**Hand-over after the visit to the home-care service**

They look after people who live at floor level: they sit, eat and sleep on the floor and cannot get up from it. Two carers now lift each person by hand, and backs are suffering. They want a powered commode chair. Its seat goes down to the floor, the person slides on, the seat rises, and one carer pushes the chair to bed or bathroom.

**What it must do**
- Carry a 120 kg sitter, who may sit 50 mm off to one side.
- Seat top at 110 mm or lower when down, and at 450 mm or higher when up, to suit their beds.
- Go up in 90 seconds or less.
- Make five trips down and up on a charge. They charge from a 12 V accessory socket.
- Have a seat open at the front, with a hole at least 190 mm across in the middle. With the seat up, a bucket 350 mm wide and 350 mm high slides under from behind.
- Be no wider than 760 mm, for 800 mm doorways.
- Weigh no more than 40 kg. Two people carry it over steps by its upper frame.
- Take a 400 N pull where the carer pushes.

**Safety**
- It moves only while someone asks it to, and the sitter can stop it.
- It stops if it comes down on a hand or foot.
- With a dead battery, a carer can still get the sitter down.

**Surroundings:** indoors, on level tiles, in bathrooms, wiped and splashed daily.

**Numbers:** 20 chairs a year. Works cost should stay under €2,500 each. We are a small metalworking shop with two fitters, and there is no money for dies or moulds at this volume.

# The design

**What the floor demands**

The sitter and about 13 kg of seat and frame weigh 133 × 9.81 = 1,305 N, or 650 N a side. With the sitter 50 mm off centre, the nearer side takes about 760 N. The hard moment is the start of the lift, when a linkage folded low enough for a 110 mm seat has its worst leverage.

**Decisions**

1. **Lift from both sides, not from below.** A scissor table under the seat would fill the space that the bucket needs. Two-part telescopic columns beside the seat would need some 340 mm of stroke plus about 150 mm of overlap. They would stand near 490 mm tall beside someone sitting on the floor. Two scissor jacks fold flat: with the seat down, the taller one and the box on it reach 212 mm. The seat hangs between them on bent plates, so it can sink below the jack heads.

2. **Arms of 232 mm between pivots.** Between 7 and 81 degrees, 190 mm arms would lift 2 × 190 × (0.988 − 0.122) = 329 mm, short of the 340 mm asked. The 232 mm arms give 401 mm, from 99 to 500 mm. Foot pivots lie 51 mm above the floor, inside channel rails. The arms are folded S355 channels of 3.42 mm sheet, the upper nesting in the lower.

3. **A screw through the knees.** Pulling the knees together raises the head. Thrust is the side's load over the tangent of the arm angle: 760 / 0.123 = 6.2 kN at 7 degrees, and an estimated 7.1 kN with friction and give. At 5 degrees it would be 8.7 kN before friction, so the lower switch stops the jack at 7.
   - The screw is a bought, rolled Tr14 x 3, which costs less than a ball screw. Its tightest section under full load is the M10 x 1 thread at the drive end: 7,100 N / 64.5 mm² = 110 MPa in tension.
   - A phosphor bronze nut has 40 mm of thread, at about 8 MPa with a centred sitter. A second nut follows unloaded.
   - A 51100 thrust bearing, good for about 14 kN at rest, takes the pull.

4. **Two motors, no cross shaft.** A shaft joining the rear knees would lie 280 mm above the floor with the seat up, in the way of a 350 mm bucket. Each jack has its own 24 V, 175 W motor, and Hall sensor counts keep the sides level.
   - Three spur stages of 13 to 47 teeth give 47.3 to 1.
   - 0.28 N m × 47.3 × 0.9 = 11.9 N m at the screw. At just under 36% screw efficiency that is 8.9 kN rated, against 7.1 kN needed.
   - 6,000 rpm / 47.3 × 3 mm = 6.3 mm/s, so 382 mm of knee travel takes 60 s.

5. **A brake on each motor.** The screw's lead angle is 4.4 degrees, and grease may let it creep. A 0.1 N m spring brake holds it: 0.1 × 47.3 = 4.7 N m at the screw, against 7,100 N × 3 mm / 2π = 3.4 N m even without friction. With no power, a 5 mm key in the screw's tip slips the brake and lowers the seat.

6. **Toothed sectors keep the seat level.** Two arms pinned side by side would let a head rock. Sectors of 7.94 mm wear steel, 450 HB, mesh at foot and head. A 400 N pull on the hoop puts an estimated 3.8 kN on one tooth, or 570 MPa in its fillet. That rules out mild steel.

7. **A base open at the rear.** The one cross member is in front, and the seat frame passes behind it with 25 mm to spare. At the rear, 453 mm stays clear between the swinging castors. The front pair carries 55% of about 155 kg. With the sitter off centre, one castor sees about 50 kg, against its 75 kg rating.

8. **Carrying reverses the screws.** Lifted by the armrests, the chair leaves its base hanging on the jacks, which pushes each screw backwards with about 0.7 kN. Dog-point set screws hold nut and thrust housing in their trunnions.

9. **A frame to hold and wash.** The push hoop and armrests are chromed S355 tube, 22.2 x 1.5. At the hoop's sockets, 200 N × 423 mm / 474 mm³ = 178 MPa. The seat is plywood and foam under coated cloth, with a 216 mm hole and a 130 mm front gap.

10. **Electrics out of the wet.** Boxes with sealed lids sit above the jack heads.
    - The right box holds a 25.6 V, 2.1 Ah lithium iron phosphate pack, the left one the control board.
    - Both motors at rated current use 18 A × 60 s = 0.3 Ah a lift.
    - The lift switch must be held. The emergency stop is under the sitter's left hand.
    - Ten safety edges lie under the seat frame's tubes, back to the rear corners, and under the seat's front edge and round its hole. There the seat comes down to 55 mm above the floor, less than a foot's height. Pressed or broken, they stop the descent.
    - Cables cross inside the frame's rear tube. Motor leads hang in loops, because the motors move relative to the seat.
    - The charger is built into a 12 V plug.

**Making twenty a year for €2,500**

- Rails, arms and heads: laser-cut and folded, with pivots reamed or bored after folding so that they line up. No special dies are needed.
- Cheeks, castor ears, hangers and seat tabs: one stock plate, 6.35 mm S235.
- Pins, trunnions, nuts and bronze bushes: turned from bar.
- Gear cases and lids: milled 6061, with the bearing seats cut in one set-up.
- Gears: 42CrMo4, hobbed and hardened.
- Boxes, lids and saddles: printed in PA12 powder, which needs no mould.
- Bought: motors, screws, castors, bearings, composite bushes, switches, battery, glands.

**Putting it together**

1. Weld and paint the base, then fit the castors.
2. Centre the sectors on their bushes in the arms, rivet them, and press in the other pivot bushes. Pin the lower arms in with their teeth in mesh.
3. Add upper arms and trunnions, press in the bronze knee bushes round the trunnions, then pin on the heads.
4. Build each drive on the bench. Fit the nuts to the front trunnion, then run the drive in from behind.
5. Screw the welded seat frame to both heads at equal height.
6. Fit hoop, backrest, armrests and seat, then boxes, board, battery and leads.
7. Run the stroke empty, set the limit strikers, then test with ballast.

For service, each gear lid comes off from behind; the motor's two threads jack it off its dowels. The inner screws of the box lids lie beside the armrest tube and under its pad, so they need a short driver.

**Check against the brief**

The model below has no jack guards and no base long enough for light sitters yet; it isn't released until it has both.

- 120 kg, 50 mm off centre: an estimated 7.1 kN against 8.9 kN rated; to be tested with ballast.
- Seat height: met, 99 mm against 110 and 500 mm against 450.
- Up in 90 s: 60 s at rated speed, but the controller slows near the floor. To be tested.
- Five trips a charge: five lifts take about 1.5 Ah of 2.1 at rated current; the descents are to be tested.
- 12 V charging: met, 29.2 V × 1 A / 12 V = 2.4 A before losses, under the plug's 5 A fuse.
- Opening: met, 216 mm for the 190 asked, with a 130 mm gap to the front.
- Bucket: met, 453 mm wide and 423 mm high with the seat up, for a bucket of 350 each way, once the charging plug is laid aside.
- Width: met, 689 of 760 mm, over the stop button and cable duct.
- Mass: estimated at 35 kg, to be weighed. Guards, longer rails and whatever splash-proofing adds to the motors must share the 5 kg that are left. Carrying by the armrests and hoop is to be tested.
- 400 N pull: the hoop holds, at 178 MPa against 355, and so do the feet of its S235 sockets, at 200 N × 495 mm / 600 mm³ = 165 MPa against 235; the sector teeth are to be tested. An empty chair with locked castors would tip first. With a 120 kg sitter over the hole, 385 mm ahead of the rear wheels, and the seat up, which puts the hoop at 950 mm, it stands: 120 × 9.81 × 0.385 = 453 N m against 400 × 0.95 = 380 N m. But 380 N m takes 101 kg in all, so with the chair's 35 kg a sitter under about 66 kg tips with it: the base must reach further back, to suit the lightest sitter. Questions to the buyer: how light is that, and must it stand empty too? Empty takes a far longer base.
- Held switch and sitter's stop: met. Letting go of the switch drops relay and brakes; the stop cuts the control rail, and so both drives.
- Stops on a hand or foot: to be tested under the seat, where the edges leave about 90 x 105 mm bare round each rear seat screw, room for a hand, and 57 mm at each front one, and where more edges must follow if a hand can be caught; missed at the jacks. Arms and screws are open, and fingers and clothing must be kept away. Each jack needs a guard that keeps hands and feet out at every height. Its shape has to be worked out, with the screw's tip in reach of the key. Toward the seat, under 5 mm is free where the armrest socket passes the rail, so the jacks may have to move out into the 71 mm of width still free.
- Lowering without power: to be tested with a sitter. It is slow, at about 127 turns a side from the top, taken alternately. Near the floor one turn drops its side by 3 / 0.123 = 24 mm, so the last turns must be shared out in quarters.
- Splashes: box lids and cable entries are sealed. Motors and brakes hang outside the boxes, so they are bought splash-proof, to IPX4. That may make them dearer, and longer, for which there is room behind them. The open screws, sectors and knees rely on grease and need it renewed. The foot and head pins are only blackened, and need a rustproof finish or stainless steel. To be tested.
- Cost: not costed. Folded sheet, one plate thickness, printed boxes and a stock screw serve it. Parts and hours for twenty chairs must be priced against the €2,500 before release.

design.py (build123d, millimetres) builds the pieces and their assembly, and ends with product, the parts list, where each made piece names the folder of its shop programs. Its other words: bodies: what moves as one, the first standing still; joins: how the copies of a body hold; joints: a tree, each at 0 in the pose drawn; stops: copies that meet at the end of a range; loops: pins that close a linkage; couples: gears, screws, belts and cables; followers: pushed along until they touch; rolls: how it runs on the floor; cables: drawn only; order: each copy with the way it comes from, and how far; show: about six seconds of the product at work; along: threaded on before the wire is fixed; beside: lies by the product; carries: the load of its use; yearly: how many are made in a year; spec: the ratings, loads, sizes and flows of such a product; drives: what moves each axis; tools: tool points with their payload. Part 1 of 4:

FILE: design.py
"""Floor-to-seat lifting chair: a commode chair hung between two electric scissor jacks on a castor base.

x is the sitter's left, y the rear, z up. Side +1 is the left, end +1 the rear.
"""

import functools
import math

from build123d import *


SIDES = ENDS = (1, -1)
CORNERS = [(side, end) for side in SIDES for end in ENDS]
UP = (Align.CENTER, Align.CENTER, Align.MIN)
DOWN = (Align.CENTER, Align.CENTER, Align.MAX)
PLATE = 6.35  # stock plate of cheeks, ears, hangers and seat tabs
PLATE_BEND = 8
M4_CLEAR, M6_CLEAR = 4.5, 6.6

# Jack
JACK_X = 274  # middle of each jack
FOOT_Z = 51  # foot pivots, low inside the rail
PIVOT_Y = 20  # half the distance between two meshing arms
ARM_L = 232  # pivot to knee; the arms still slope 7 degrees where the lower switches stop them
SPAN, SPAN_LOW, SPAN_TOP = 291, 501.5, 110  # between the knees: as it stands, and at the hard stops, with the seat at 91 and 501; the switches stop it at 99 and 500


def arm_angle(span):
    return math.acos((span / 2 - PIVOT_Y) / ARM_L)


KNEE_Y = SPAN / 2
KNEE_Z = FOOT_Z + ARM_L * math.sin(arm_angle(SPAN))
HEAD_Z = 2 * KNEE_Z - FOOT_Z

# Arms: folded channels, the upper nesting in the lower
ARM_T, ARM_BEND = 3.42, 4.5
UPPER_W = 40
UPPER_IN = UPPER_W - 2 * ARM_T
LOWER_IN = UPPER_W + 1
LOWER_W = LOWER_IN + 2 * ARM_T
WEB_DROP = 15  # pivot to the web's inner face
WEB_L = ARM_L - 22
KNEE_RISE = 9  # the channel deepens toward the knee
KNEE_X = math.sqrt(ARM_L**2 - KNEE_RISE**2)
ARM_TILT = math.asin(KNEE_RISE / ARM_L)
KNEE_R, NOSE_R = 19, 16
FLANGE_TOP = 12  # above the line from pivot to knee
LIGHT_D, LIGHT_PITCH, LIGHT_N = 14, 31, 6  # lightening holes in the web
PIN_D, PIN_BUSH_D, PIN_BUSH_FLANGE, PIN_BUSH_WALL = 10, 12, 18, 1  # ISO 3547; its bore is chamfered by one wall for the bend under the flange
PIN_BUSH_L, SECTOR_BUSH_L = 7, 12
RUN = 0.03  # off a shaft that turns in a bush
SIDE_PLAY, FOLD_PLAY = 0.2, 0.4  # a side, between machined and between folded faces
LEAD_IN = 0.5  # chamfer at the mouth of a seat
STRIKER_AT, STRIKER_D, STRIKER_L, STRIKER_HOLE, STRIKER_WASHER_T = 56, 10, 40, 6.5, 1.6  # one for each limit switch, set 1.25 each way on its M4 screw

# Levelling sectors: one hard plate inside each arm, centred on the pivot's bush and riveted
# 400 N on the hoop puts 3.8 kN on one tooth: 570 MPa in its fillet, half of what the plate bears
SECTOR_M, SECTOR_Z, SECTOR_TEETH, SECTOR_ANGLE = 4, 10, 4, 25
SECTOR_T, SECTOR_TIP, SECTOR_ROOT, SECTOR_FILLET, SECTOR_PLAY = 7.94, 23.5, 16, 2, 0.08
SECTOR_TAIL, SECTOR_END = 19, 8
RIVET_D, RIVET_HOLE, RIVET_AT = 5, 5.1, (28, 43)

# Pins and trunnions; grooves to DIN 471
PIN_HEAD_D, PIN_HEAD_T, PIN_GROOVE_D, PIN_GROOVE_W, PIN_END = 15, 2.5, 9.6, 1.1, 1.9
TRUNNION_D, TRUNNION_BODY, TRUNNION_L, TRUNNION_FLAT, TRUNNION_NOTCH = 27.8, 26, 58, 9, 26.4
TRUNNION_BORE, KNEE_GROOVE_D, KNEE_GROOVE_W = 20, 23.9, 1.3
KNEE_D, KNEE_RUN, KNEE_PRESS, KNEE_EDGE = 25, 0.08, 0.04, 0.3  # both arms turn on the trunnion, each in greased bronze of its own
KNEE_BUSH_D, KNEE_BUSH_FLANGE, KNEE_BUSH_WALL = 29, 34, 1.5
KNEE_BUSH_L = (LOWER_W - UPPER_W) / 2 - FOLD_PLAY
KNEE_LINER_D, KNEE_LINER_L = 28, (UPPER_W - TRUNNION_BODY) / 2 - FOLD_PLAY  # it goes in through the lower arm's hole
KNEE_GROOVE_AT = LOWER_W / 2 + KNEE_BUSH_WALL + FOLD_PLAY
SPIGOT_D = TRUNNION_BORE - 0.05
DOG_D, DOG_L, DOG_THREAD, DOG_SEAT = 4, 1.5, 6.5, 4.5  # ISO 4028 M6 x 8: its dog keeps nut and housing in their trunnions when the base hangs from the seat
DOG_GROOVE_D = SPIGOT_D - 2 * DOG_L
NECK_D, NECK_FLATS = 28, TRUNNION_NOTCH - 0.3  # the flats lie in the trunnion's notch and take the torque

# Head
HEAD_IN = UPPER_W + 2 * (PIN_BUSH_WALL + FOLD_PLAY)
HEAD_T, HEAD_BEND = 3.42, 4.5
HEAD_W = HEAD_IN + 2 * HEAD_T
HEAD_RISE, HEAD_L, HEAD_TIP, HEAD_SKIRT = 25.5, 100, 62, 10
HEAD_TOP = HEAD_Z + HEAD_RISE + HEAD_T
HEAD_SCREWS = [(x, y) for x in (-8, 8) for y in (-40, 40)]
CLINCH_6, CLINCH_4 = 8.7, 5.4  # holes of the self-clinching nuts

# Base
CHEEK_IN = LOWER_W / 2 + PIN_BUSH_WALL + FOLD_PLAY
CHEEK_FOOT, CHEEK_TOP, CHEEK_LOW, CHEEK_HIGH = 96, 64, 34, 70
RAIL_T, RAIL_BEND = 3.42, 4.5
RAIL_IN = 2 * (CHEEK_IN + PLATE)
RAIL_W = RAIL_IN + 2 * RAIL_T
RAIL_FLOOR, RAIL_TOP = 26, 63  # a channel deep enough for the jack to fold into
RAIL_FRONT, RAIL_REAR = -279, 348
RAIL_STEP_Y, RAIL_STEP = 250, 6  # the flanges step down where the gear case lands
DRAIN_D, DRAINS = 10, [(y, 0) for y in (-255, -150, -70, 70, 325)]  # in the rail's floor
CROSS_W, CROSS_H, CROSS_WALL, CROSS_R = 50.8, 25.4, 4, 5
CROSS_L = 2 * JACK_X - RAIL_W
CASTOR_H, CASTOR_D, CASTOR_W, CASTOR_TRAIL, CASTOR_HEAD = 70, 50, 18, 18, 36
EAR_W, EAR_REACH, EAR_R, EAR_HOLE = RAIL_W, 55, 17, 10.5

# Lead screw and nut. The screw is measured from the rear knee, the nuts rearward from the front knee.
SCREW_D, SCREW_PITCH, SCREW_ROOT, SCREW_REACH, SHANK_D = 14, 3, 10.5, 464, 10  # the shank cleans up below the rolled thread's root
NUT_REACH, NUT_FLANGE, NUT_BORE, NUT_MOUTH = 78, 6, 16, 1.5  # the nut reaches back from the front knee; 8 MPa on its flanks at the floor
NUT_SHOULDER = SPAN_LOW - SCREW_REACH  # the stop washer lands here
SAFETY_D, SAFETY_BORE, SAFETY_SKIRT, SAFETY_THREAD = 28, 20.5, 17, 12  # a second nut runs unloaded behind it
SAFETY_AT = NUT_REACH + 1
SAFETY_PIN_AT, SAFETY_PIN_HOLE = NUT_REACH - 10, 7.5  # two M6 screws float in this hole, and bear when half the lift nut's thread is gone
STOP_WASHER_D, STOP_WASHER_BORE, STOP_WASHER_T, STOP_WASHER_EDGE = 15, 6.1, 3, 0.2
SHANK_START = SAFETY_AT + SAFETY_THREAD - SPAN_TOP  # the thread runs right out here, and the stop sleeve begins
SLEEVE_D, SLEEVE_BORE, SLEEVE_EDGE = 19, 10.1, 0.3
SPIGOT_END = -14
SLEEVE_L = SPIGOT_END - SIDE_PLAY - SHANK_START

# Gear case: three spur stages, 47.3 to 1
MODULE, PINION_Z, WHEEL_Z, SHIFT, BACKLASH = 1, 13, 47, 0.5, 0.04
STAGE = WHEEL_Z / PINION_Z
CENTRES = MODULE * (PINION_Z + WHEEL_Z) / 2
LAY_SLOW = (-CENTRES / 2, CENTRES * math.sin(math.radians(60)))
LAY_FAST = (CENTRES / 2, LAY_SLOW[1])
MOTOR_AT = (0, 2 * LAY_SLOW[1])
HOUSING_FLANGE_D, HOUSING_FLANGE_AT, PILOT_D, PILOT_L = 46, 22, 30, 5
PILOT_FIT, HOUSING_FLATS = PILOT_D - 0.04, 6
GUIDE_D, GUIDE_L, GUIDE_AT = 12, 15, (SPIGOT_END, 10.5)  # two wrapped bushes
THRUST_D, THRUST_H, THRUST_AT, THRUST_SEAT = 24, 9, 25.5, 25  # seat for a 51100
HOUSING_SCREWS = [(18.5 * math.cos(math.radians(a)), 18.5 * math.sin(math.radians(a))) for a in (30, 150, 210, 330)]
CASE_FRONT, CASE_FLOOR, CASE_BACK, GASKET_T, LID_T = 27, 36, 80, 0.5, 9
LID_AT = CASE_BACK + GASKET_T
CASE_R, CASE_EDGE, POCKET_R, MOTOR_POCKET_R = 28.5, 1.5, 24.7, 13
CASE_CORNER, CASE_CORNER_R = (19, 64), 15
LID_SCREWS = [(s * x, y) for x, y in ((28.4, 1), (26, 68)) for s in SIDES]
LID_DOWELS = [(s * 29.5, 60) for s in SIDES]
DOWEL_D, DOWEL_L, DOWEL_DEEP, LID_DOWEL_HOLE, LID_THREAD = 4, 12, 8, 4.03, 11
BEARING_D, BEARING_BORE, BEARING_W, RELIEF_D, RELIEF = 19, 8, 6, 15, 0.6  # seats for a 698
BEARING_SEAT, JOURNAL_D, LID_SEAT = BEARING_D - 0.01, BEARING_BORE - 0.01, BEARING_W + SIDE_PLAY  # the outer rings are pressed, the journals slide in
OUTPUT_AT, OUTPUT_FACE, OUTPUT_HUB_D = 37, 12, 20
OUTPUT_HUB = OUTPUT_AT - THRUST_AT - THRUST_H
SHANK_END, SCREW_END = OUTPUT_AT + OUTPUT_FACE, 64
WHEEL_WASHER_T, WHEEL_NUT_H, WHEEL_NUT_SOLID, WHEEL_NUT_SLOT = 2, 12, 8, 2.8  # DIN 935 M10 x 1: run up, backed off one slot for the end float, and pinned
NUT_PIN_D, NUT_PIN_L, NUT_PIN_AT = 2.5, 16, SHANK_END + WHEEL_WASHER_T + WHEEL_NUT_SOLID + 1.5
KEY_W, KEY_L, KEY_SEAT, KEYWAY_TO, KEY_AT = 3, 14, 3.2, 6.4, 41.7  # DIN 6885
LAY_D, LAY_FACE, LAY_PRESS = 10, 7, 0.03
SLOW_WHEEL_AT, FAST_WHEEL_AT = 64.5, 72.5
SLOW_TEETH, FAST_TEETH = (OUTPUT_AT, SHANK_END + 1), (SLOW_WHEEL_AT - 1, FAST_WHEEL_AT)
SLOW_SHOULDER_D = 11.4
MOTOR_D, MOTOR_L, MOTOR_PILOT, MOTOR_SHAFT, MOTOR_PINION_FACE = 52, 90, 22, 6, 7.5
MOTOR_FLAT, MOTOR_SHAFT_FIT = 2.5, MOTOR_SHAFT - 0.01
PINION_HUB_D, PINION_HUB, PINION_SCREW_AT = 11.4, 6.5, -3.5  # an M3 set screw bears on the shaft's flat
MOTOR_FACE = LID_AT + LID_T
MOTOR_SCREWS = [(s * 31, MOTOR_AT[1]) for s in SIDES]  # tapped through the lid, so that they also jack it off its dowels
MOTOR_EAR_W, MOTOR_EAR_T, BRAKE_D, BRAKE_L = 10, 4, 46, 20

# Seat, cradle and hangers
SEAT_TOP, SEAT_W, SEAT_FRONT, SEAT_REAR, SEAT_R = 433, 406, -195, 183, 32
SEAT_HOLE_R, SEAT_HOLE_Y, SEAT_GAP, SEAT_NECK_R = 108, 0, 130, 60
BOARD_T, COVER_T, TURN_UNDER = 12, 1, 18  # each cover is turned under its board, and welded there to a lining
SEAT_FOAM, SEAT_EDGE = 30, 22
SEAT_SCREWS = [(side * 122, end * 135) for side, end in CORNERS]
INSERT_PILOT, INSERT_D, INSERT_L = 9, 12, 10  # M6 inserts, screwed in from the foam's side
CRADLE_TOP = SEAT_TOP - 2 * COVER_T - SEAT_FOAM - BOARD_T
CRADLE_X, CRADLE, CRADLE_WALL, CRADLE_R = 193, 25.4, 2.4, 3.5
CRADLE_Z = CRADLE_TOP - CRADLE / 2
CRADLE_FRONT = -200  # with its plug it passes the cross member at 25
CRADLE_REAR, CRADLE_BACK_L = 198, 416  # middle and length of the rear tube
SIDE_TUBE_L = CRADLE_REAR - CRADLE / 2 - CRADLE_FRONT
TAB_W, TAB_END = 38, 22
TAB_REACH = CRADLE_X - CRADLE / 2 - SEAT_SCREWS[0][0]
HANGER_L, HANGER_OUT, HANGER_R = 140, 42, 8
HANGER_IN = CRADLE_X + CRADLE / 2 - JACK_X
HANGER_DROP = HEAD_TOP - (CRADLE_TOP - CRADLE + 6)
BOX_SCREWS = [(side * 33, end * 18) for side, end in CORNERS]
BUSH_WALL, BUSH_HEAD, BUSH_L = 1.5, 2, 8  # cable bush in the rear tube

# Safety edges: width across the chair, length and height
STRIP_W, STRIP_L, STRIP_H, STRIP_AT = 15, 360, 7, 20  # under the three tubes; the side ones sit further back and cover the rear corners, whose welds are ground flush
CORNER_STRIP = (54, 25, STRIP_H)  # under a tube's front end and the armrest's socket
HORN_STRIP, HORN_STRIP_AT = (90, 30, 16), (129, -177)  # under the seat's front edge
SEAT_STRIP, SEAT_STRIP_AT, SEAT_STRIP_REAR = (30, 190, 16), (145, -10), 146  # beside and behind the hole, deeper than the seat's screw heads

# Hoop, backrest and armrests
TUBE_D, TUBE_WALL, TUBE_BEND = 22.225, 1.5, 45
HOOP_LEAN, HOOP_FOOT, HOOP_H = 2.5, 3, 495
SOCKET_D, SOCKET_WALL, SOCKET_L, SOCKET_BOLT = 25.4, 1.4, 72, 60  # its bolt is a shear pin, snug under a lock nut
BACK_W, BACK_H, BACK_R, BACK_AT, BACK_FOAM, BACK_EDGE = 362, 236, 12, 341, 12, 8
BACK_SCREWS = [(side * 153, end * 88) for side, end in CORNERS]
BACK_TAB_T, BACK_TAB_W, BACK_TAB_END, BACK_TAB_LAP = 3.42, 25, 14, 7
REST_SOCKET_D, REST_SOCKET_WALL, REST_SOCKET_L, REST_SOCKET_EYE = 28.575, 3, 60, 11.5  # it takes the leg's side load; the bolt's head goes in through the eye
REST_X = CRADLE_X + CRADLE / 2 + REST_SOCKET_D / 2
REST_Y, REST_Z, REST_END, REST_BOLT = -188, 604, 12, CRADLE_Z + 3
REST_ON_HOOP = (REST_Z - CRADLE_TOP) / math.cos(math.radians(HOOP_LEAN))
REST_PIVOT_Y = CRADLE_REAR + (REST_Z - CRADLE_TOP) * math.tan(math.radians(HOOP_LEAN))
REST_LEG = REST_Z - REST_BOLT + REST_END
TUBE_PLUG_HEAD, TUBE_PLUG_EDGE, TUBE_PLUG_PLAY, ROUND_PLUG_L, SQUARE_PLUG_L = 3, 0.8, 0.25, 40, 26  # solid, so that the armrest's bolts don't crush the tubes
SADDLE_D, SADDLE_T = 19, 9
PAD_L, PAD_W, PAD_R, PAD_Y, PAD_FOAM, PAD_EDGE = 320, 52, 22, -20, 16, 12
PAD_SCREWS = [(0, -90), (0, 90)]

# Boxes on the heads
BOX_WALL, BOX_LID, BOX_BOSS_D, BOX_BOSS_IN = 3, 3, 10, 7.5
SEAL_T, SEAL_GAP, SEAL_STOP_D = 1.5, 1, 6  # closed-cell sponge under each lid, squeezed by a third down to four stops
BOX_Z = HEAD_TOP + PLATE
CONTROL_BOX, CONTROL_BOX_Y, CONTROL_BOX_R = (100, 130, 64), 0, 13
BATTERY_BOX, BATTERY_BOX_Y, BATTERY_BOX_R = (96, 150, 45), 42, 7
PCB_W, PCB_L, PCB_T, PCB_R, PCB_Z, PCB_HOLE = 90, 102, 1.6, 3, 9, 3.2
PCB_SCREWS = [(side * 40.5, end * 46.5) for side, end in CORNERS]
SOCKETS = {"battery": (-28, 36), "left motor": (25, 22), "right motor": (-25, 22), "left Hall": (36, -23), "right Hall": (-36, -23),
           "left switches": (36, -33), "right switches": (-36, -33), "lift switch": (29, -45), "stop": (39, 36), "charger": (-31.5, 46)}
# Length, width, height of the socket, height mated, pins, their pitch and diameter: Amass XT and JST XH
CONNECTORS = {"XT60": (15.5, 8.1, 15.5, 23.5, 2, 7.2, 3.5), "XT30": (10.2, 5.2, 10.7, 17, 2, 5, 2), **{f"XH{n}": (2.5 * n + 2.4, 5.75, 7, 9.8, n, 2.5, 0.7) for n in (2, 3, 4, 5)}}
CONNECTOR_OF = {"battery": "XT60", "motor": "XT30", "Hall": "XH5", "switches": "XH4", "switch": "XH3", "stop": "XH2", "charger": "XH2"}
POWER_PIN_HOLES = {"XT60": 4.5, "XT30": 2.7}
STOP_AT, STOP_HOLE = (-5, 44), 16.2  # in the outer wall, under the sitter's left hand
GRIP_D, GRIP_HOLE, GRIP_HEAD, GRIP_TAIL = 12, 12.2, 21, 7  # sealed glands M12 x 1.5, one cable in each
CONTROL_GRIPS = [(x, z) for z in (50, 24) for x in (-26, 0, 26)]  # in the rear wall
WEEP_D, WEEPS = 2.5, [(45, y) for y in (-36, -30, -24)]  # in the floor, beyond the hanger: water and the buzzer's sound leave here
PACK, PACK_Y, PACK_RIB, PACK_PAD = (66, 116, 37), -8, 3, 3  # the pad is squeezed by a third
FUSE_HOLDER, FUSE_AT = (38, 14, 24), (-12, 61)
BATTERY_GRIP, CHARGE_GRIP = (22, 30), (26, 61)  # in the rear wall, in the floor
DUCT_T, DUCT_IN, DUCT_DEEP, DUCT_L, DUCT_Y = 1.52, 27, 14, 90, 46
DUCT_NOTCH = 34  # the lead enters over the rear flange
DUCT_TOP = BATTERY_BOX[2] - 2
DUCT_SCREWS, DUCT_CLIP, DUCT_SCREW_X, CLIP_REACH = (10, 30), 74, 5, 11.5
TOGGLE_Z, TOGGLE_BOX, TOGGLE_FROM, TOGGLE_SCREW, TOGGLE_SEAT = 525, (22, 54, 31), 6, 20, 22  # 49 above the folded jack
TOGGLE_PILOT, TOGGLE_CASE, TOGGLE_PIVOT, TOGGLE_TILT = 2.8, 9.7, 6.9, 12.5
TOGGLE_LEAD = (-7, 15)  # a cable tie inside the wall takes the pull on the lead
LEAD_D, TIE_Z, TIE_W, TIE_T, TIE_TAIL = 5, 445, 4.8, 1.3, 31  # a second tie holds the lead behind the leg
PLUG_D, PLUG_L, PLUG_AT, PLUG_WAY = 20, 85, (-166, -66), (0.35, -0.94, 0)
CHARGER = (32, PLUG_D, 40)  # the plug's grip holds the charger

# Limit switches, sealed, 20 x 10, with a long lever
SWITCH_T, SWITCH_PITCH, LEVER_HINGE, LEVER_L, LEVER_LIFT, LEVER_RANGE = 6.4, 9.5, (-8.6, 7.6), 32, 12.5, 10.5
SWITCH_TABS, SWITCH_BASE, SWITCH_CAP = (-7, 0, 7), -2.9, 6.4
LEVER_PRESSED, LEVER_TOUCH = 3, 28  # its slope and where the striker bears, at the hard stop; it opens at 5 degrees, 1 earlier, and the sectors' backlash is 0.22 there


def frame(origin, x, z):
    return Location(Plane(origin, x_dir=x, z_dir=z))


def aim(origin, z):
    return Location(Plane(origin, z_dir=z))


def polar(r, angle):
    return (r * math.cos(angle), r * math.sin(angle))


def switch_place(span, lower):
    """A limit switch on the hanger's leg, pressed by its striker at that span. The two switches face different arms."""
    reach, drop = polar(STRIKER_AT, arm_angle(span))
    y, z = PIVOT_Y + reach, HEAD_Z - HEAD_TOP - drop
    slope = math.radians(LEVER_PRESSED)
    along, above = (h + a + b for h, a, b in zip(LEVER_HINGE, polar(LEVER_TOUCH, slope), polar(STRIKER_D / 2 + 0.15, slope + math.pi / 2)))
    if lower:
        return frame((HANGER_IN + PLATE + SWITCH_T, y - along, z + above), (0, 1, 0), (-1, 0, 0))
    return frame((HANGER_IN + PLATE + SWITCH_T, above - y, z + along), (0, 0, -1), (-1, 0, 0))


SWITCH_PLACES = [switch_place(SPAN_LOW, True), switch_place(SPAN_TOP, False)]
SWITCH_SCREWS = [tuple((place * Pos(s * SWITCH_PITCH / 2, 0)).position)[1:] for place in SWITCH_PLACES for s in SIDES]


# ---------------------------------------------------------------- shared features


def turned(points):
    """A solid of revolution about z through (radius, z)."""
    with BuildPart() as part:
        with BuildSketch(Plane.XZ):
            Polygon(*points, align=None)
        revolve(axis=Axis.Z)
    return part.part


def lead_ins(points, diameter, z, facing=1, size=LEAD_IN):
    """Cutters that chamfer the mouths of bores in a face at z, which looks up or down."""
    with BuildPart() as cutters:
        with Locations(*[Location((x, y, z), (90 - 90 * facing, 0, 0)) for x, y in points]):
            Cone(diameter / 2 - size, diameter / 2 + size, 2 * size, align=DOWN)
    return cutters.part


def tooth(module, teeth, pressure, root, tip, thickness, parallel=False):
    """One involute tooth along +x; thickness is measured on the pitch circle. Inside the base circle its flanks are radial, or parallel."""
    pitch = module * teeth / 2
    base = pitch * math.cos(math.radians(pressure))
    involute = lambda r: math.tan(a := math.acos(min(base / r, 1))) - a
    half = lambda r: thickness / (2 * pitch) + involute(pitch) - involute(r)
    start = max(base, root - 0.2)
    radii = (start, 0.6 * start + 0.4 * tip, tip)
    foot_x, foot_y = (root - 1, start * math.sin(half(start))) if parallel else polar(root - 1, half(start))
    with BuildSketch() as sketch:
        with BuildLine():
            for s in SIDES:
                ThreePointArc(*[polar(r, s * half(r)) for r in radii])
                Line(polar(start, s * half(start)), (foot_x, s * foot_y))
            ThreePointArc(polar(tip, half(tip)), (tip, 0), polar(tip, -half(tip)))
            Line((foot_x, foot_y), (foot_x, -foot_y))
        make_face()
    return sketch.sketch


def tip_radius(teeth, shift):
    return MODULE * (teeth / 2 + 1 + shift)


@functools.cache
def gear(teeth, shift):
    """Outline of a hobbed spur gear, with a tooth on +x."""
    root = MODULE * (teeth / 2 - 1.25 + shift)
    thickness = MODULE * (math.pi / 2 + 2 * shift * math.tan(math.radians(20))) - BACKLASH
    one = tooth(MODULE, teeth, 20, root, tip_radius(teeth, shift), thickness)
    with BuildSketch() as sketch:
        Circle(root)
        with PolarLocations(0, teeth):
            add(one)
    return sketch.sketch


def channel(inside, thickness, bend, floor, start, end, flanges):
    """A folded channel along x: the web's inner face at z = floor, and an outline in x and z for the flange on +y and on -y."""
    with BuildPart() as part:
        with BuildSketch(Plane.YZ.offset(start)):
            with Locations((0, floor + 2 * bend)):
                RectangleRounded(inside + 2 * thickness, 4 * bend + 2 * thickness, bend + thickness)
                RectangleRounded(inside, 4 * bend, bend, mode=Mode.SUBTRACT)
            with Locations((0, floor + bend)):
                Rectangle(2 * inside, 10 * bend, align=(Align.CENTER, Align.MIN), mode=Mode.SUBTRACT)
        extrude(amount=end - start)
        for side, outline in zip(SIDES, flanges):
            extrude(Plane.XZ.offset(-side * inside / 2) * outline, amount=thickness, dir=(0, side, 0))
    return part.part


def cross_holes(points, diameter, length=100, y=0):
    """Cutters along y through (x, z)."""
    with BuildPart() as cutters:
        with Locations(*[Location((x, y, z), (90, 0, 0)) for x, z in points]):
            Cylinder(diameter / 2, length)
    return cutters.part


def box_tube(width, height, wall, radius, start, end):
    """Rectangular tube along x."""
    with BuildPart() as tube:
        with BuildSketch(Plane.YZ.offset(start)):
            RectangleRounded(width, height, radius)
            RectangleRounded(width - 2 * wall, height - 2 * wall, radius - wall, mode=Mode.SUBTRACT)
        extrude(amount=end - start)
    return tube.part


def bent_tube(corners):
    """Chair tube through corners in x and z; it starts upward."""
    with BuildPart() as tube:
        with BuildLine(Plane.XZ) as path:
            FilletPolyline(*corners, radius=TUBE_BEND)
        with BuildSketch(Plane.XY.offset(corners[0][1])):
            with Locations((corners[0][0], 0)):
                Circle(TUBE_D / 2)
                Circle(TUBE_D / 2 - TUBE_WALL, mode=Mode.SUBTRACT)
        sweep(path=path.line)
    return tube.part


def bent_plate(top, reach, drop, width):
    """A plate whose top leg lies on z = 0 and whose other leg hangs down with its inner face at x = 0; top is the top leg's outline."""
    with BuildPart() as part:
        with BuildSketch(Plane.XZ) as side:
            Polygon((0, -drop), (0, 0), (reach, 0), (reach, PLATE), (-PLATE, PLATE), (-PLATE, -drop), align=None)
            fillet(side.vertices().sort_by_distance((0, 0, 0))[0], PLATE_BEND)
            fillet(side.vertices().sort_by_distance((-PLATE, PLATE, 0))[0], PLATE_BEND + PLATE)
        extrude(amount=width / 2, both=True)
        extrude(Plane.XY.offset(-drop) * top, amount=drop + PLATE, dir=(0, 0, 1), mode=Mode.INTERSECT)
    return part.part


# ---------------------------------------------------------------- base


def rail_flange():
    low = RAIL_FLOOR + RAIL_BEND
    with BuildSketch() as sketch:
        Polygon((RAIL_FRONT, low), (RAIL_REAR, low), (RAIL_REAR, RAIL_TOP - RAIL_STEP), (RAIL_STEP_Y + RAIL_STEP, RAIL_TOP - RAIL_STEP), (RAIL_STEP_Y, RAIL_TOP), (RAIL_FRONT, RAIL_TOP), align=None)
    return sketch.sketch


FOOT_PINS = [(end * PIVOT_Y, FOOT_Z) for end in ENDS]


def make_rail():
    with BuildPart() as rail:
        add(channel(RAIL_IN, RAIL_T, RAIL_BEND, RAIL_FLOOR, RAIL_FRONT, RAIL_REAR, [rail_flange()] * 2))
        add(cross_holes(FOOT_PINS, PIN_D), mode=Mode.SUBTRACT)
        with Locations(*DRAINS):
            Hole(DRAIN_D / 2)
    return rail.part


def cheek_outline():
    with BuildSketch() as sketch:
        Polygon((-CHEEK_FOOT / 2, CHEEK_LOW), (CHEEK_FOOT / 2, CHEEK_LOW), (CHEEK_TOP / 2, CHEEK_HIGH), (-CHEEK_TOP / 2, CHEEK_HIGH), align=None)
        fillet(sketch.vertices(), 4)
    return sketch.sketch


def make_foot_cheek():
    with BuildPart() as cheek:
        extrude(cheek_outline(), amount=PLATE, dir=(0, 0, 1))
        with Locations(*FOOT_PINS):
            Hole(PIN_D / 2)
    return cheek.part


def make_cross_member():
    return box_tube(CROSS_W, CROSS_H, CROSS_WALL, CROSS_R, -CROSS_L / 2, CROSS_L / 2)


EAR_DROP = CASTOR_H - RAIL_FLOOR + RAIL_T
EAR_STEM = EAR_REACH - PLATE
EAR_SHOULDER = PLATE_BEND + 24  # the ear keeps its width over the brake's die


def ear_outline():
    with BuildSketch() as sketch:
        Polygon((-PLATE, -EAR_W / 2), (EAR_SHOULDER, -EAR_W / 2), (EAR_STEM + EAR_R, -EAR_R), (EAR_STEM + EAR_R, EAR_R), (EAR_SHOULDER, EAR_W / 2), (-PLATE, EAR_W / 2), align=None)
        fillet(sketch.vertices().group_by(Axis.X)[-1], EAR_R)
    return sketch.sketch


def make_castor_ear():
    with BuildPart() as ear:
        add(bent_plate(ear_outline(), EAR_STEM + EAR_R, EAR_DROP, EAR_W))
        with Locations((EAR_STEM, 0)):
            Hole(EAR_HOLE / 2)
    return ear.part


# ---------------------------------------------------------------- jack


def on_arm(distance, above=0):
    """A point along the line from pivot to knee."""
    x, z = polar(distance, ARM_TILT)
    return (x, z + above)


@functools.cache
def arm_flange():
    fold = ARM_BEND - WEB_DROP
    heel = polar(NOSE_R, math.radians(216))
    with BuildSketch() as sketch:
        Circle(NOSE_R)
        Polygon(heel, (2 * heel[0], -2 * NOSE_R), (2 * NOSE_R, -2 * NOSE_R), (2 * NOSE_R, fold), (0, fold), align=None, mode=Mode.SUBTRACT)
        Polygon((0, fold), (WEB_L, fold), (KNEE_X, KNEE_RISE - KNEE_R), (KNEE_X, KNEE_RISE + KNEE_R), on_arm(ARM_L - 55, FLANGE_TOP), on_arm(0, FLANGE_TOP), align=None)
        with Locations((KNEE_X, KNEE_RISE)):
            Circle(KNEE_R)
    return sketch.sketch


LIGHT_HOLES = [(WEB_L / 2 + (i - (LIGHT_N - 1) / 2) * LIGHT_PITCH, 0) for i in range(LIGHT_N)]
RIVETS = [on_arm(distance) for distance in RIVET_AT]


def arm(inside, knee_hole):
    with BuildPart() as part:
        add(channel(inside, ARM_T, ARM_BEND, -WEB_DROP, 0, WEB_L, [arm_flange()] * 2))
        with Locations(*LIGHT_HOLES):
            Hole(LIGHT_D / 2)
        add(cross_holes([(0, 0)], PIN_BUSH_D), mode=Mode.SUBTRACT)
        add(cross_holes([(KNEE_X, KNEE_RISE)], knee_hole), mode=Mode.SUBTRACT)
        add(cross_holes(RIVETS, RIVET_HOLE), mode=Mode.SUBTRACT)  # the sector goes on either flange
        for side in SIDES:
            for at, diameter, size in (((0, 0), PIN_BUSH_D, PIN_BUSH_WALL), ((KNEE_X, KNEE_RISE), knee_hole, LEAD_IN)):
                add(Plane.XZ * lead_ins([at], diameter, side * (inside / 2 + ARM_T), side, size), mode=Mode.SUBTRACT)
    return part.part


def make_lower_arm():
    return arm(LOWER_IN, KNEE_BUSH_D)


def make_upper_arm():
    with BuildPart() as part:
        add(arm(UPPER_IN, KNEE_LINER_D))
        add(cross_holes([on_arm(STRIKER_AT)], STRIKER_HOLE), mode=Mode.SUBTRACT)  # the striker's screw in one flange, its key through the other
    return part.part


@functools.cache
def sector_outline(end):
    """x points to the knee. The front sector's teeth stand half a pitch from the rear one's; the lower edge clears the arm's bend."""
    step = 360 / SECTOR_Z
    one = tooth(SECTOR_M, SECTOR_Z, SECTOR_ANGLE, SECTOR_ROOT, SECTOR_TIP, SECTOR_M * math.pi / 2 - SECTOR_PLAY, parallel=True)
    with BuildSketch() as sketch:
        Circle(SECTOR_ROOT)
        with Locations((0, -SECTOR_TAIL / 2)):
            Rectangle(2 * SECTOR_ROOT, SECTOR_ROOT, align=(Align.CENTER, Align.MAX), mode=Mode.SUBTRACT)
        with PolarLocations(0, SECTOR_TEETH, 90 - (end < 0) * step / 2, step * SECTOR_TEETH):
            add(one)
        Rectangle(RIVET_AT[-1] + SECTOR_END, SECTOR_TAIL, align=(Align.MIN, Align.CENTER))
        fillet(sketch.vertices().group_by(Axis.X)[-1], SECTOR_END / 2)
        fillet(sketch.vertices().filter_by(lambda v: abs(math.hypot(v.X, v.Y) - SECTOR_ROOT) < 0.01 and v.Y > -SECTOR_ROOT / 2), SECTOR_FILLET)
    return sketch.sketch


def sector(end):
    with BuildPart() as plate:
        extrude(sector_outline(end), amount=SECTOR_T, dir=(0, 0, 1))
        Hole(PIN_BUSH_D / 2)
        with Locations(*[(x, 0) for x in RIVET_AT]):
            Hole(RIVET_HOLE / 2)
    return plate.part


def make_rear_sector():
    return sector(1)


def make_front_sector():
    return sector(-1)


def make_knee_bush():
    """The flange bears at z = 0."""
    r, bore, c = (KNEE_BUSH_D + KNEE_PRESS) / 2, KNEE_D / 2, KNEE_EDGE
    return turned([(bore, c - KNEE_BUSH_L), (bore + c, -KNEE_BUSH_L), (r - c, -KNEE_BUSH_L), (r, c - KNEE_BUSH_L), (r, 0), (KNEE_BUSH_FLANGE / 2, 0), (KNEE_BUSH_FLANGE / 2, KNEE_BUSH_WALL), (bore, KNEE_BUSH_WALL)])


def make_knee_liner():
    return ring(KNEE_LINER_D + KNEE_PRESS, KNEE_D, KNEE_LINER_L, KNEE_EDGE)


def head_flange():
    fold, knee = HEAD_BEND - HEAD_RISE, -12
    with BuildSketch() as sketch:
        Polygon((-HEAD_L / 2, fold), (HEAD_L / 2, fold), (HEAD_L / 2, knee), (HEAD_TIP / 2, HEAD_SKIRT), (-HEAD_TIP / 2, HEAD_SKIRT), (-HEAD_L / 2, knee), align=None)
        fillet(sketch.vertices().filter_by(lambda v: v.Y > fold + 1), 8)
    return sketch.sketch


HEAD_PINS = [(end * PIVOT_Y, 0) for end in ENDS]


def make_jack_head():
    with BuildPart() as head:
        add(channel(HEAD_IN, HEAD_T, HEAD_BEND, -HEAD_RISE, -HEAD_L / 2, HEAD_L / 2, [head_flange()] * 2))
        add(cross_holes(HEAD_PINS, PIN_D), mode=Mode.SUBTRACT)
        with Locations(*[(y, x) for x, y in HEAD_SCREWS]):
            Hole(CLINCH_6 / 2)
    return head.part


def pin_length(grip):
    return grip + FOLD_PLAY + PIN_GROOVE_W + PIN_END


def pivot_pin(grip):
    """The head bears at z = 0 and the shank runs up."""
    with BuildPart() as pin:
        Cylinder((PIN_D - RUN) / 2, pin_length(grip), align=UP)
        Cylinder(PIN_HEAD_D / 2, PIN_HEAD_T, align=DOWN)
        chamfer([pin.edges().sort_by(Axis.Z)[i] for i in (0, -1)], 0.5)
        with BuildSketch(Plane.XY.offset(grip + FOLD_PLAY)):
            Circle(PIN_D)
            Circle(PIN_GROOVE_D / 2, mode=Mode.SUBTRACT)
        extrude(amount=PIN_GROOVE_W, mode=Mode.SUBTRACT)
    return pin.part


def make_foot_pin():
    return pivot_pin(RAIL_W)


def make_head_pin():
    return pivot_pin(HEAD_W)


def make_trunnion():
    with BuildPart() as trunnion:
        Cylinder((KNEE_D - KNEE_RUN) / 2, TRUNNION_L)
        chamfer(trunnion.edges().filter_by(GeomType.CIRCLE), 0.5)
        Cylinder(TRUNNION_D / 2, TRUNNION_BODY)
        for end in ENDS:
            with BuildSketch(Plane.XY.offset(end * KNEE_GROOVE_AT)):
                Circle(KNEE_D)
                Circle(KNEE_GROOVE_D / 2, mode=Mode.SUBTRACT)
            extrude(amount=end * KNEE_GROOVE_W, mode=Mode.SUBTRACT)
        with Locations((TRUNNION_FLAT, 0)):
            Box(TRUNNION_D, TRUNNION_D, TRUNNION_NOTCH, align=(Align.MIN, Align.CENTER, Align.CENTER), mode=Mode.SUBTRACT)
        Cylinder(TRUNNION_BORE / 2, 2 * TRUNNION_D, rotation=(0, 90, 0), mode=Mode.SUBTRACT)
        add(Plane.YZ * lead_ins([(0, 0)], TRUNNION_BORE, TRUNNION_FLAT), mode=Mode.SUBTRACT)
        Cylinder(3, TRUNNION_L, align=UP, mode=Mode.SUBTRACT)  # M6 set screw
    return trunnion.part


def neck_flats(start, length):
    with BuildPart() as cutters:
        with Locations(*[(s * (NECK_FLATS + 4) / 2, 0, start) for s in SIDES]):
            Box(4, NECK_D, length, align=UP)
    return cutters.part


def make_lift_nut():
    """z runs rearward from the front knee. Tapped Tr14 x 3 behind the counterbore."""
    front, r, c = -TRUNNION_FLAT - NUT_FLANGE, SPIGOT_D / 2, 0.5
    with BuildPart() as nut:
        add(turned([(NUT_BORE / 2 + NUT_MOUTH, front), (NECK_D / 2 - c, front), (NECK_D / 2, front + c), (NECK_D / 2, -TRUNNION_FLAT), (r, -TRUNNION_FLAT), (r, NUT_REACH - c), (r - c, NUT_REACH),
                    (SCREW_D / 2, NUT_REACH), (SCREW_D / 2, NUT_SHOULDER), (NUT_BORE / 2, NUT_SHOULDER), (NUT_BORE / 2, front + NUT_MOUTH)]))
        add(neck_flats(front, NUT_FLANGE), mode=Mode.SUBTRACT)
        add(cross_holes([(0, SAFETY_PIN_AT)], SAFETY_PIN_HOLE), mode=Mode.SUBTRACT)
        Cylinder(DOG_SEAT / 2, NECK_D, rotation=(0, 90, 0), mode=Mode.SUBTRACT)  # for the set screw's dog, from either side
    return nut.part


def make_safety_nut():
    """Tapped Tr14 x 3 from z = 0 up; its skirt reaches over the lift nut's tail."""
    with BuildPart() as nut:
        with Locations((0, 0, -SAFETY_SKIRT)):
            add(ring(SAFETY_D, SCREW_D, SAFETY_SKIRT + SAFETY_THREAD, LEAD_IN))
        Cylinder(SAFETY_BORE / 2, SAFETY_SKIRT, align=DOWN, mode=Mode.SUBTRACT)
        add(cross_holes([(0, SAFETY_PIN_AT - SAFETY_AT)], 6), mode=Mode.SUBTRACT)  # M6
    return nut.part


def ring(outer, bore, length, edge=0):
    with BuildPart() as part:
        Cylinder(outer / 2, length, align=UP)
        if edge:
            chamfer(part.edges().filter_by(GeomType.CIRCLE), edge)
        Hole(bore / 2)
    return part.part


def make_stop_sleeve():
    return ring(SLEEVE_D, SLEEVE_BORE, SLEEVE_L, SLEEVE_EDGE)


def make_stop_washer():
    return ring(STOP_WASHER_D, STOP_WASHER_BORE, STOP_WASHER_T, STOP_WASHER_EDGE)


def make_lead_screw():
    """Rolled Tr14 x 3, bought with its ends machined: M6 in the tip; shank, keyway, M10 x 1 and pin hole at the drive end."""
    r, shank = SCREW_D / 2, (SHANK_D - RUN) / 2
    width = lambda radius: SCREW_PITCH / 4 + (radius - r + SCREW_PITCH / 4) * math.tan(math.radians(15))
    with BuildPart() as groove:
        with BuildLine() as helix:
            Helix(SCREW_PITCH, SCREW_PITCH, r)
        with BuildSketch(Plane.XZ):
            Polygon(*[(radius, s * width(radius)) for radius, s in ((SCREW_ROOT / 2, -1), (r + 0.3, -1), (r + 0.3, 1), (SCREW_ROOT / 2, 1))], align=None)
        sweep(path=helix.line, is_frenet=True)
    with BuildPart() as screw:
        add(turned([(3, -SCREW_REACH), (r - 0.5, -SCREW_REACH), (r, 0.5 - SCREW_REACH), (r, SHANK_START), (shank, SHANK_START), (shank, SHANK_END - 0.5), (shank - 0.5, SHANK_END), (5, SHANK_END),
                    (5, SCREW_END - 0.6), (4.4, SCREW_END), (0, SCREW_END), (0, 18 - SCREW_REACH), (3, 18 - SCREW_REACH)]))
        with Locations(*[(0, 0, z) for z in range(-SCREW_REACH - 2, SHANK_START + SCREW_PITCH, SCREW_PITCH)]):
            add(groove.part, mode=Mode.SUBTRACT)
        with BuildSketch(Plane.YZ.offset(KEY_SEAT)):
            with Locations((0, KEY_AT)):
                SlotOverall(KEY_L, KEY_W, rotation=90)
        extrude(amount=KEY_W, mode=Mode.SUBTRACT)
        add(cross_holes([(0, NUT_PIN_AT)], NUT_PIN_D), mode=Mode.SUBTRACT)
    return screw.part


# ---------------------------------------------------------------- gear case; z runs rearward from the rear knee, y up


def make_thrust_housing():
    r, pilot, back, c = SPIGOT_D / 2, PILOT_FIT / 2, CASE_FRONT + PILOT_L, 0.5
    with BuildPart() as housing:
        add(turned([(GUIDE_D / 2, SPIGOT_END), (r - c, SPIGOT_END), (r, SPIGOT_END + c), (r, TRUNNION_FLAT), (NECK_D / 2, TRUNNION_FLAT), (NECK_D / 2, HOUSING_FLANGE_AT), (HOUSING_FLANGE_D / 2, HOUSING_FLANGE_AT),
                    (HOUSING_FLANGE_D / 2, CASE_FRONT), (pilot, CASE_FRONT), (pilot, back - c), (pilot - c, back), (THRUST_SEAT / 2, back), (THRUST_SEAT / 2, THRUST_AT), (GUIDE_D / 2, THRUST_AT)]))
        add(neck_flats(TRUNNION_FLAT, HOUSING_FLATS), mode=Mode.SUBTRACT)
        with BuildSketch():
            Circle(NECK_D / 2)
            Circle(DOG_GROOVE_D / 2, mode=Mode.SUBTRACT)
        extrude(amount=DOG_SEAT / 2, both=True, mode=Mode.SUBTRACT)  # for the set screw's dog
        add([lead_ins([(0, 0)], GUIDE_D, SPIGOT_END, -1), lead_ins([(0, 0)], GUIDE_D, THRUST_AT)], mode=Mode.SUBTRACT)
        with Locations(*HOUSING_SCREWS):
            Hole(M4_CLEAR / 2, 3 * back)
    return housing.part


@functools.cache
def case_outline():
    """Round the three wheels and the motor, narrow below so that it sinks into the rail."""
    lobes = [((0, 0), CASE_R), (LAY_FAST, CASE_R), (CASE_CORNER, CASE_CORNER_R), ((-CASE_CORNER[0], CASE_CORNER[1]), CASE_CORNER_R), (LAY_SLOW, CASE_R)]
    corners = []
    for (a, ra), (b, rb) in zip(lobes, lobes[1:] + lobes[:1]):
        normal = math.atan2(b[1] - a[1], b[0] - a[0]) - math.acos((ra - rb) / math.dist(a, b))
        corners += [Vector(a) + Vector(polar(ra, normal)), Vector(b) + Vector(polar(rb, normal))]
    with BuildSketch() as sketch:
        with BuildLine():
            for i, (_, radius) in enumerate(lobes):
                Line(corners[2 * i], corners[2 * i + 1])
                RadiusArc(corners[2 * i - 1], corners[2 * i], -radius)
        make_face()
    return sketch.sketch


def case_pocket():
    with BuildSketch() as sketch:
        with Locations((0, 0), LAY_SLOW, LAY_FAST):
            Circle(POCKET_R)
        with Locations(MOTOR_AT):
            Circle(MOTOR_POCKET_R)
    return sketch.sketch


def blind_holes(points, diameter, start, depth):
    """Cutters along z from start; a negative depth goes down."""
    with BuildPart() as cutters:
        with Locations(*[(x, y, start) for x, y in points]):
            Cylinder(diameter / 2, abs(depth), align=UP if depth > 0 else DOWN)
    return cutters.part


def make_gear_case():
    with BuildPart() as case:
        extrude(Plane.XY.offset(CASE_FRONT) * case_outline(), amount=CASE_BACK - CASE_FRONT, dir=(0, 0, 1))
        chamfer(case.faces().sort_by(Axis.Z)[0].edges(), CASE_EDGE)
        extrude(Plane.XY.offset(CASE_FLOOR) * case_pocket(), amount=CASE_BACK, dir=(0, 0, 1), mode=Mode.SUBTRACT)
        for points, diameter, start, depth in (([(0, 0)], PILOT_D, CASE_FLOOR, -CASE_FLOOR), (HOUSING_SCREWS, 4, CASE_FLOOR, -CASE_FLOOR),
                                               ([LAY_SLOW, LAY_FAST], BEARING_SEAT, CASE_FLOOR, -BEARING_W), ([LAY_SLOW, LAY_FAST], RELIEF_D, CASE_FLOOR, -BEARING_W - RELIEF),
                                               (LID_SCREWS, 4, CASE_BACK, -LID_THREAD - 2), (LID_DOWELS, DOWEL_D, CASE_BACK, -DOWEL_DEEP - 0.5)):
            add(blind_holes(points, diameter, start, depth), mode=Mode.SUBTRACT)
        add([lead_ins([LAY_SLOW, LAY_FAST], BEARING_SEAT, CASE_FLOOR), lead_ins([(0, 0)], PILOT_D, CASE_FRONT, -1)], mode=Mode.SUBTRACT)
    return case.part


def gasket_outline():
    with BuildSketch() as sketch:
        add(case_outline())
        add(case_pocket(), mode=Mode.SUBTRACT)
        with Locations(*LID_SCREWS, *LID_DOWELS):
            Circle(2.1, mode=Mode.SUBTRACT)
    return sketch.sketch


def make_gasket():
    with BuildPart() as gasket:
        extrude(gasket_outline(), amount=GASKET_T, dir=(0, 0, 1))
    return gasket.part


def make_gear_lid():
    with BuildPart() as lid:
        extrude(case_outline(), amount=LID_T, dir=(0, 0, 1))
        for points, diameter, depth in (([MOTOR_AT], MOTOR_PILOT, LID_T), (LID_SCREWS, M4_CLEAR, LID_T), (MOTOR_SCREWS, 4, LID_T), (LID_DOWELS, LID_DOWEL_HOLE, LID_T),
                                        ([LAY_SLOW, LAY_FAST], BEARING_SEAT, LID_SEAT), ([LAY_SLOW, LAY_FAST], RELIEF_D, LID_SEAT + RELIEF)):
            add(blind_holes(points, diameter, 0, depth), mode=Mode.SUBTRACT)
        add([lead_ins([LAY_SLOW, LAY_FAST], BEARING_SEAT, 0, -1), lead_ins([MOTOR_AT], MOTOR_PILOT, LID_T)], mode=Mode.SUBTRACT)
    return lid.part


def make_output_wheel():
    with BuildPart() as wheel:
        extrude(gear(WHEEL_Z, -SHIFT), amount=OUTPUT_FACE, dir=(0, 0, 1))
        Cylinder(OUTPUT_HUB_D / 2, OUTPUT_HUB, align=DOWN)
        Hole(SHANK_D / 2)
        add([lead_ins([(0, 0)], SHANK_D, -OUTPUT_HUB, -1), lead_ins([(0, 0)], SHANK_D, OUTPUT_FACE)], mode=Mode.SUBTRACT)
        Box(KEYWAY_TO, KEY_W, 3 * OUTPUT_FACE, align=(Align.MIN, Align.CENTER, Align.CENTER), mode=Mode.SUBTRACT)
    return wheel.part


def make_lay_wheel():
    with BuildPart() as wheel:
        extrude(gear(WHEEL_Z, -SHIFT), amount=LAY_FACE, dir=(0, 0, 1))
        Hole(LAY_D / 2)
        add([lead_ins([(0, 0)], LAY_D, 0, -1), lead_ins([(0, 0)], LAY_D, LAY_FACE)], mode=Mode.SUBTRACT)
    return wheel.part


def make_motor_pinion():
    with BuildPart() as pinion:
        extrude(gear(PINION_Z, SHIFT), amount=MOTOR_PINION_FACE, dir=(0, 0, 1))
        Cylinder(PINION_HUB_D / 2, PINION_HUB, align=DOWN)
        Hole(MOTOR_SHAFT / 2)
        add([lead_ins([(0, 0)], MOTOR_SHAFT, -PINION_HUB, -1), lead_ins([(0, 0)], MOTOR_SHAFT, MOTOR_PINION_FACE)], mode=Mode.SUBTRACT)
        with Locations(Location((0, 0, PINION_SCREW_AT), (0, 90, 0))):
            Cylinder(1.5, PINION_HUB_D, align=UP, mode=Mode.SUBTRACT)  # M3
    return pinion.part


def shaft_steps(slow):
    """Diameter, from, to of a pinion shaft's blank."""
    teeth, seat = (SLOW_TEETH, SLOW_WHEEL_AT) if slow else (FAST_TEETH, FAST_WHEEL_AT)
    plain = LAY_D - 0.5
    steps = [(JOURNAL_D, CASE_FLOOR - BEARING_W, CASE_FLOOR), (plain, CASE_FLOOR, teeth[0]), (2 * tip_radius(PINION_Z, SHIFT), *teeth), (SLOW_SHOULDER_D, teeth[1], seat),
             (LAY_D + LAY_PRESS, seat, seat + LAY_FACE), (plain, seat + LAY_FACE, LID_AT), (JOURNAL_D, LID_AT, LID_AT + BEARING_W)]
    return [step for step in steps if step[2] > step[1]]


def pinion_shaft(slow):
    with BuildPart() as shaft:
        for diameter, start, end in shaft_steps(slow):
            if diameter > MODULE * PINION_Z:
                extrude(Plane.XY.offset(start) * gear(PINION_Z, SHIFT), amount=end - start, dir=(0, 0, 1))
            else:
                add(blind_holes([(0, 0)], diameter, start, end - start))
        chamfer([shaft.edges().sort_by(Axis.Z)[i] for i in (0, -1)], 0.5)
    return shaft.part


def make_slow_shaft():
    return pinion_shaft(True)


def make_fast_shaft():
    return pinion_shaft(False)


# ---------------------------------------------------------------- cradle and chair frame


def make_side_tube():
    with BuildPart() as tube:
        add(box_tube(CRADLE, CRADLE, CRADLE_WALL, CRADLE_R, CRADLE_FRONT, CRADLE_FRONT + SIDE_TUBE_L))
        add(cross_holes([(REST_Y, REST_BOLT - CRADLE_Z)], M6_CLEAR), mode=Mode.SUBTRACT)
    return tube.part


def make_rear_tube():
    return box_tube(CRADLE, CRADLE, CRADLE_WALL, CRADLE_R, -CRADLE_BACK_L / 2, CRADLE_BACK_L / 2)


def tab_outline(width, free, welded):
    """A lug with its screw hole at the origin; its welded end lies on +x."""
    with BuildSketch() as sketch:
        with Locations((-free, 0)):
            Rectangle(free + welded, width, align=(Align.MIN, Align.CENTER))
        fillet(sketch.vertices().group_by(Axis.X)[0], width / 3)
        Circle(M6_CLEAR / 2, mode=Mode.SUBTRACT)
    return sketch.sketch


SEAT_TAB = (TAB_W, TAB_END, TAB_REACH)
BACK_TAB = (BACK_TAB_W, BACK_TAB_END, CRADLE_X - BACK_SCREWS[0][0] + BACK_TAB_LAP)


def make_seat_tab():
    with BuildPart() as tab:
        extrude(tab_outline(*SEAT_TAB), amount=PLATE, dir=(0, 0, 1))
    return tab.part


def make_back_tab():
    with BuildPart() as tab:
        extrude(tab_outline(*BACK_TAB), amount=BACK_TAB_T, dir=(0, 0, 1))
    return tab.part


def hanger_outline():
    with BuildSketch() as sketch:
        with Locations((-PLATE, 0)):
            Rectangle(HANGER_OUT - HANGER_IN, HANGER_L, align=(Align.MIN, Align.CENTER))
        fillet(sketch.vertices().group_by(Axis.X)[-1], HANGER_R)
    return sketch.sketch


SINK_D = 13.6  # for ISO 10642 M6

def make_hanger():
    """The origin is on the jack's head; x points outward."""
    with BuildPart() as hanger:
        with Locations((HANGER_IN + PLATE, 0)):
            add(bent_plate(hanger_outline(), HANGER_OUT - HANGER_IN, HANGER_DROP, HANGER_L))
        with Locations(*[(x, y, PLATE) for x, y in HEAD_SCREWS]):
            CounterSinkHole(M6_CLEAR / 2, SINK_D / 2, counter_sink_angle=90)
        with Locations(*BOX_SCREWS):
            Hole(2.5)  # M5
        with Locations(*[Location((HANGER_IN + PLATE, y, z), (0, 90, 0)) for y, z in SWITCH_SCREWS]):
            Cylinder(1, PLATE, align=DOWN, mode=Mode.SUBTRACT)  # M2
    return hanger.part


def make_socket():
    with BuildPart() as socket:
        with Locations((0, 0, -SOCKET_D)):
            add(ring(SOCKET_D, SOCKET_D - 2 * SOCKET_WALL, SOCKET_L + SOCKET_D))
        split(bisect_by=Plane.XY.rotated((HOOP_LEAN, 0, 0)))
        with Locations(Location((0, 0, SOCKET_BOLT), (0, 90, 0))):
            Hole(M6_CLEAR / 2)
    return socket.part


REST_SOCKET_BOLT = REST_BOLT - CRADLE_TOP + CRADLE


def make_armrest_socket():
    """x points outward."""
    with BuildPart() as socket:
        add(ring(REST_SOCKET_D, REST_SOCKET_D - 2 * REST_SOCKET_WALL, REST_SOCKET_L))
        with Locations(Location((0, 0, REST_SOCKET_BOLT), (0, 90, 0))):
            Cylinder(REST_SOCKET_EYE / 2, REST_SOCKET_D, align=UP, mode=Mode.SUBTRACT)
            Cylinder(M6_CLEAR / 2, REST_SOCKET_D, align=DOWN, mode=Mode.SUBTRACT)
    return socket.part


def make_cable_bush():
    bore = CRADLE - 2 * CRADLE_WALL
    with BuildPart() as bush:
        with BuildSketch():
            RectangleRounded(CRADLE, CRADLE, CRADLE_R)
        extrude(amount=BUSH_HEAD)
        with BuildSketch():
            RectangleRounded(bore - 0.5, bore - 0.5, 2)
        extrude(amount=-BUSH_L)
        chamfer(bush.faces().sort_by(Axis.Z)[0].edges(), 0.4)
        with BuildSketch():
            RectangleRounded(bore - 2 * BUSH_WALL, bore - 2 * BUSH_WALL, 3)
        extrude(amount=BUSH_L, both=True, mode=Mode.SUBTRACT)
        fillet(bush.faces().sort_by(Axis.Z)[-1].inner_wires()[0].edges(), BUSH_WALL)
    return bush.part


def make_hoop():
    with BuildPart() as hoop:
        add(bent_tube([(-CRADLE_X, HOOP_FOOT), (-CRADLE_X, HOOP_H), (CRADLE_X, HOOP_H), (CRADLE_X, HOOP_FOOT)]))
        with Locations(*[Location((0, 0, z), (0, 90, 0)) for z in (SOCKET_BOLT, REST_ON_HOOP)]):
            Cylinder(M6_CLEAR / 2, 3 * CRADLE_X, mode=Mode.SUBTRACT)
    return hoop.part


REST_L = REST_PIVOT_Y - REST_Y + REST_END
REST_BOLTS = [(0, REST_BOLT - REST_Z), (REST_PIVOT_Y - REST_Y, 0)]
REST_PILOTS = [(0, TOGGLE_Z - REST_Z + end * TOGGLE_SCREW) for end in ENDS]
REST_PAD_HOLES = [(PAD_Y + y - REST_Y, 0) for _, y in PAD_SCREWS]


def make_armrest():
    """The origin is the front corner; x runs rearward."""
    with BuildPart() as rest:
        add(bent_tube([(0, -REST_LEG), (0, 0), (REST_L, 0)]))
        add(cross_holes(REST_BOLTS, M6_CLEAR), mode=Mode.SUBTRACT)
        add(cross_holes(REST_PILOTS, TOGGLE_PILOT), mode=Mode.SUBTRACT)  # the lift switch goes on either side
        add(blind_holes(REST_PAD_HOLES, M6_CLEAR, TUBE_D, -2 * TUBE_D), mode=Mode.SUBTRACT)
    return rest.part


ROUND_PLUG_D = TUBE_D - 2 * TUBE_WALL - TUBE_PLUG_PLAY
SQUARE_PLUG_BOLT = (REST_BOLT - CRADLE_Z, CRADLE_FRONT - REST_Y)


def make_round_plug():
    """The tube's end is z = 0; the bolt runs along x."""
    with BuildPart() as plug:
        Cylinder(TUBE_D / 2, TUBE_PLUG_HEAD, align=UP)
        Cylinder(ROUND_PLUG_D / 2, ROUND_PLUG_L, align=DOWN)
        chamfer([plug.edges().sort_by(Axis.Z)[i] for i in (0, -1)], TUBE_PLUG_EDGE)
        with Locations(Location((0, 0, -REST_END), (0, 90, 0))):
            Hole(M6_CLEAR / 2)
    return plug.part


def square_plug_outline(head):
    size = CRADLE if head else CRADLE - 2 * CRADLE_WALL - TUBE_PLUG_PLAY
    with BuildSketch() as sketch:
        RectangleRounded(size, size, CRADLE_R)
    return sketch.sketch


def make_square_plug():
    with BuildPart() as plug:
        extrude(square_plug_outline(True), amount=TUBE_PLUG_HEAD)
        extrude(square_plug_outline(False), amount=-SQUARE_PLUG_L)
        chamfer([edge for i in (0, -1) for edge in plug.faces().sort_by(Axis.Z)[i].edges()], TUBE_PLUG_EDGE)
        with Locations(Location((0, *SQUARE_PLUG_BOLT), (0, 90, 0))):
            Hole(M6_CLEAR / 2)
    return plug.part


def make_saddle():
    """Between post and armrest; the post's axis is y."""
    with BuildPart() as saddle:
        with Locations((0, 0, REST_X - CRADLE_X - TUBE_D / 2)):
            Cylinder(SADDLE_D / 2, SADDLE_T, align=DOWN)
        Cylinder(TUBE_D / 2, 2 * SADDLE_D, rotation=(90, 0, 0), mode=Mode.SUBTRACT)
        Hole(M6_CLEAR / 2, TUBE_D)
    return saddle.part


# ---------------------------------------------------------------- upholstery: board, foam and leathercloth


def seat_outline(inset):
    with BuildSketch() as sketch:
        with Locations((0, (SEAT_FRONT + SEAT_REAR) / 2)):
            Rectangle(SEAT_W - 2 * inset, SEAT_REAR - SEAT_FRONT - 2 * inset)
        with Locations((0, SEAT_HOLE_Y)):
            Circle(SEAT_HOLE_R + inset, mode=Mode.SUBTRACT)
            Rectangle(SEAT_GAP + 2 * inset, SEAT_W, align=(Align.CENTER, Align.MAX), mode=Mode.SUBTRACT)
        corners = sketch.vertices().group_by(Axis.Y)
        fillet(corners[0] + corners[-1], SEAT_R - inset)
        fillet(sketch.vertices().filter_by(lambda v: abs(abs(v.X) - SEAT_GAP / 2 - inset) < 0.01 and v.Y > SEAT_FRONT + 2 * SEAT_R), SEAT_NECK_R - inset)
    return sketch.sketch


def back_outline(inset):
    with BuildSketch() as sketch:
        RectangleRounded(BACK_W - 2 * inset, BACK_H - 2 * inset, max(BACK_R - inset, 4))
    return sketch.sketch


def pad_outline(inset):
    with BuildSketch() as sketch:
        RectangleRounded(PAD_W - 2 * inset, PAD_L - 2 * inset, PAD_R - inset)
    return sketch.sketch


SEAT = (seat_outline, SEAT_FOAM, SEAT_EDGE)
BACK = (back_outline, BACK_FOAM, BACK_EDGE)
PAD = (pad_outline, PAD_FOAM, PAD_EDGE)


def cushion(outline, height, edge):
    with BuildPart() as part:
        extrude(outline, amount=height, dir=(0, 0, 1))
        fillet(part.faces().sort_by(Axis.Z)[-1].edges(), edge)
    return part.part
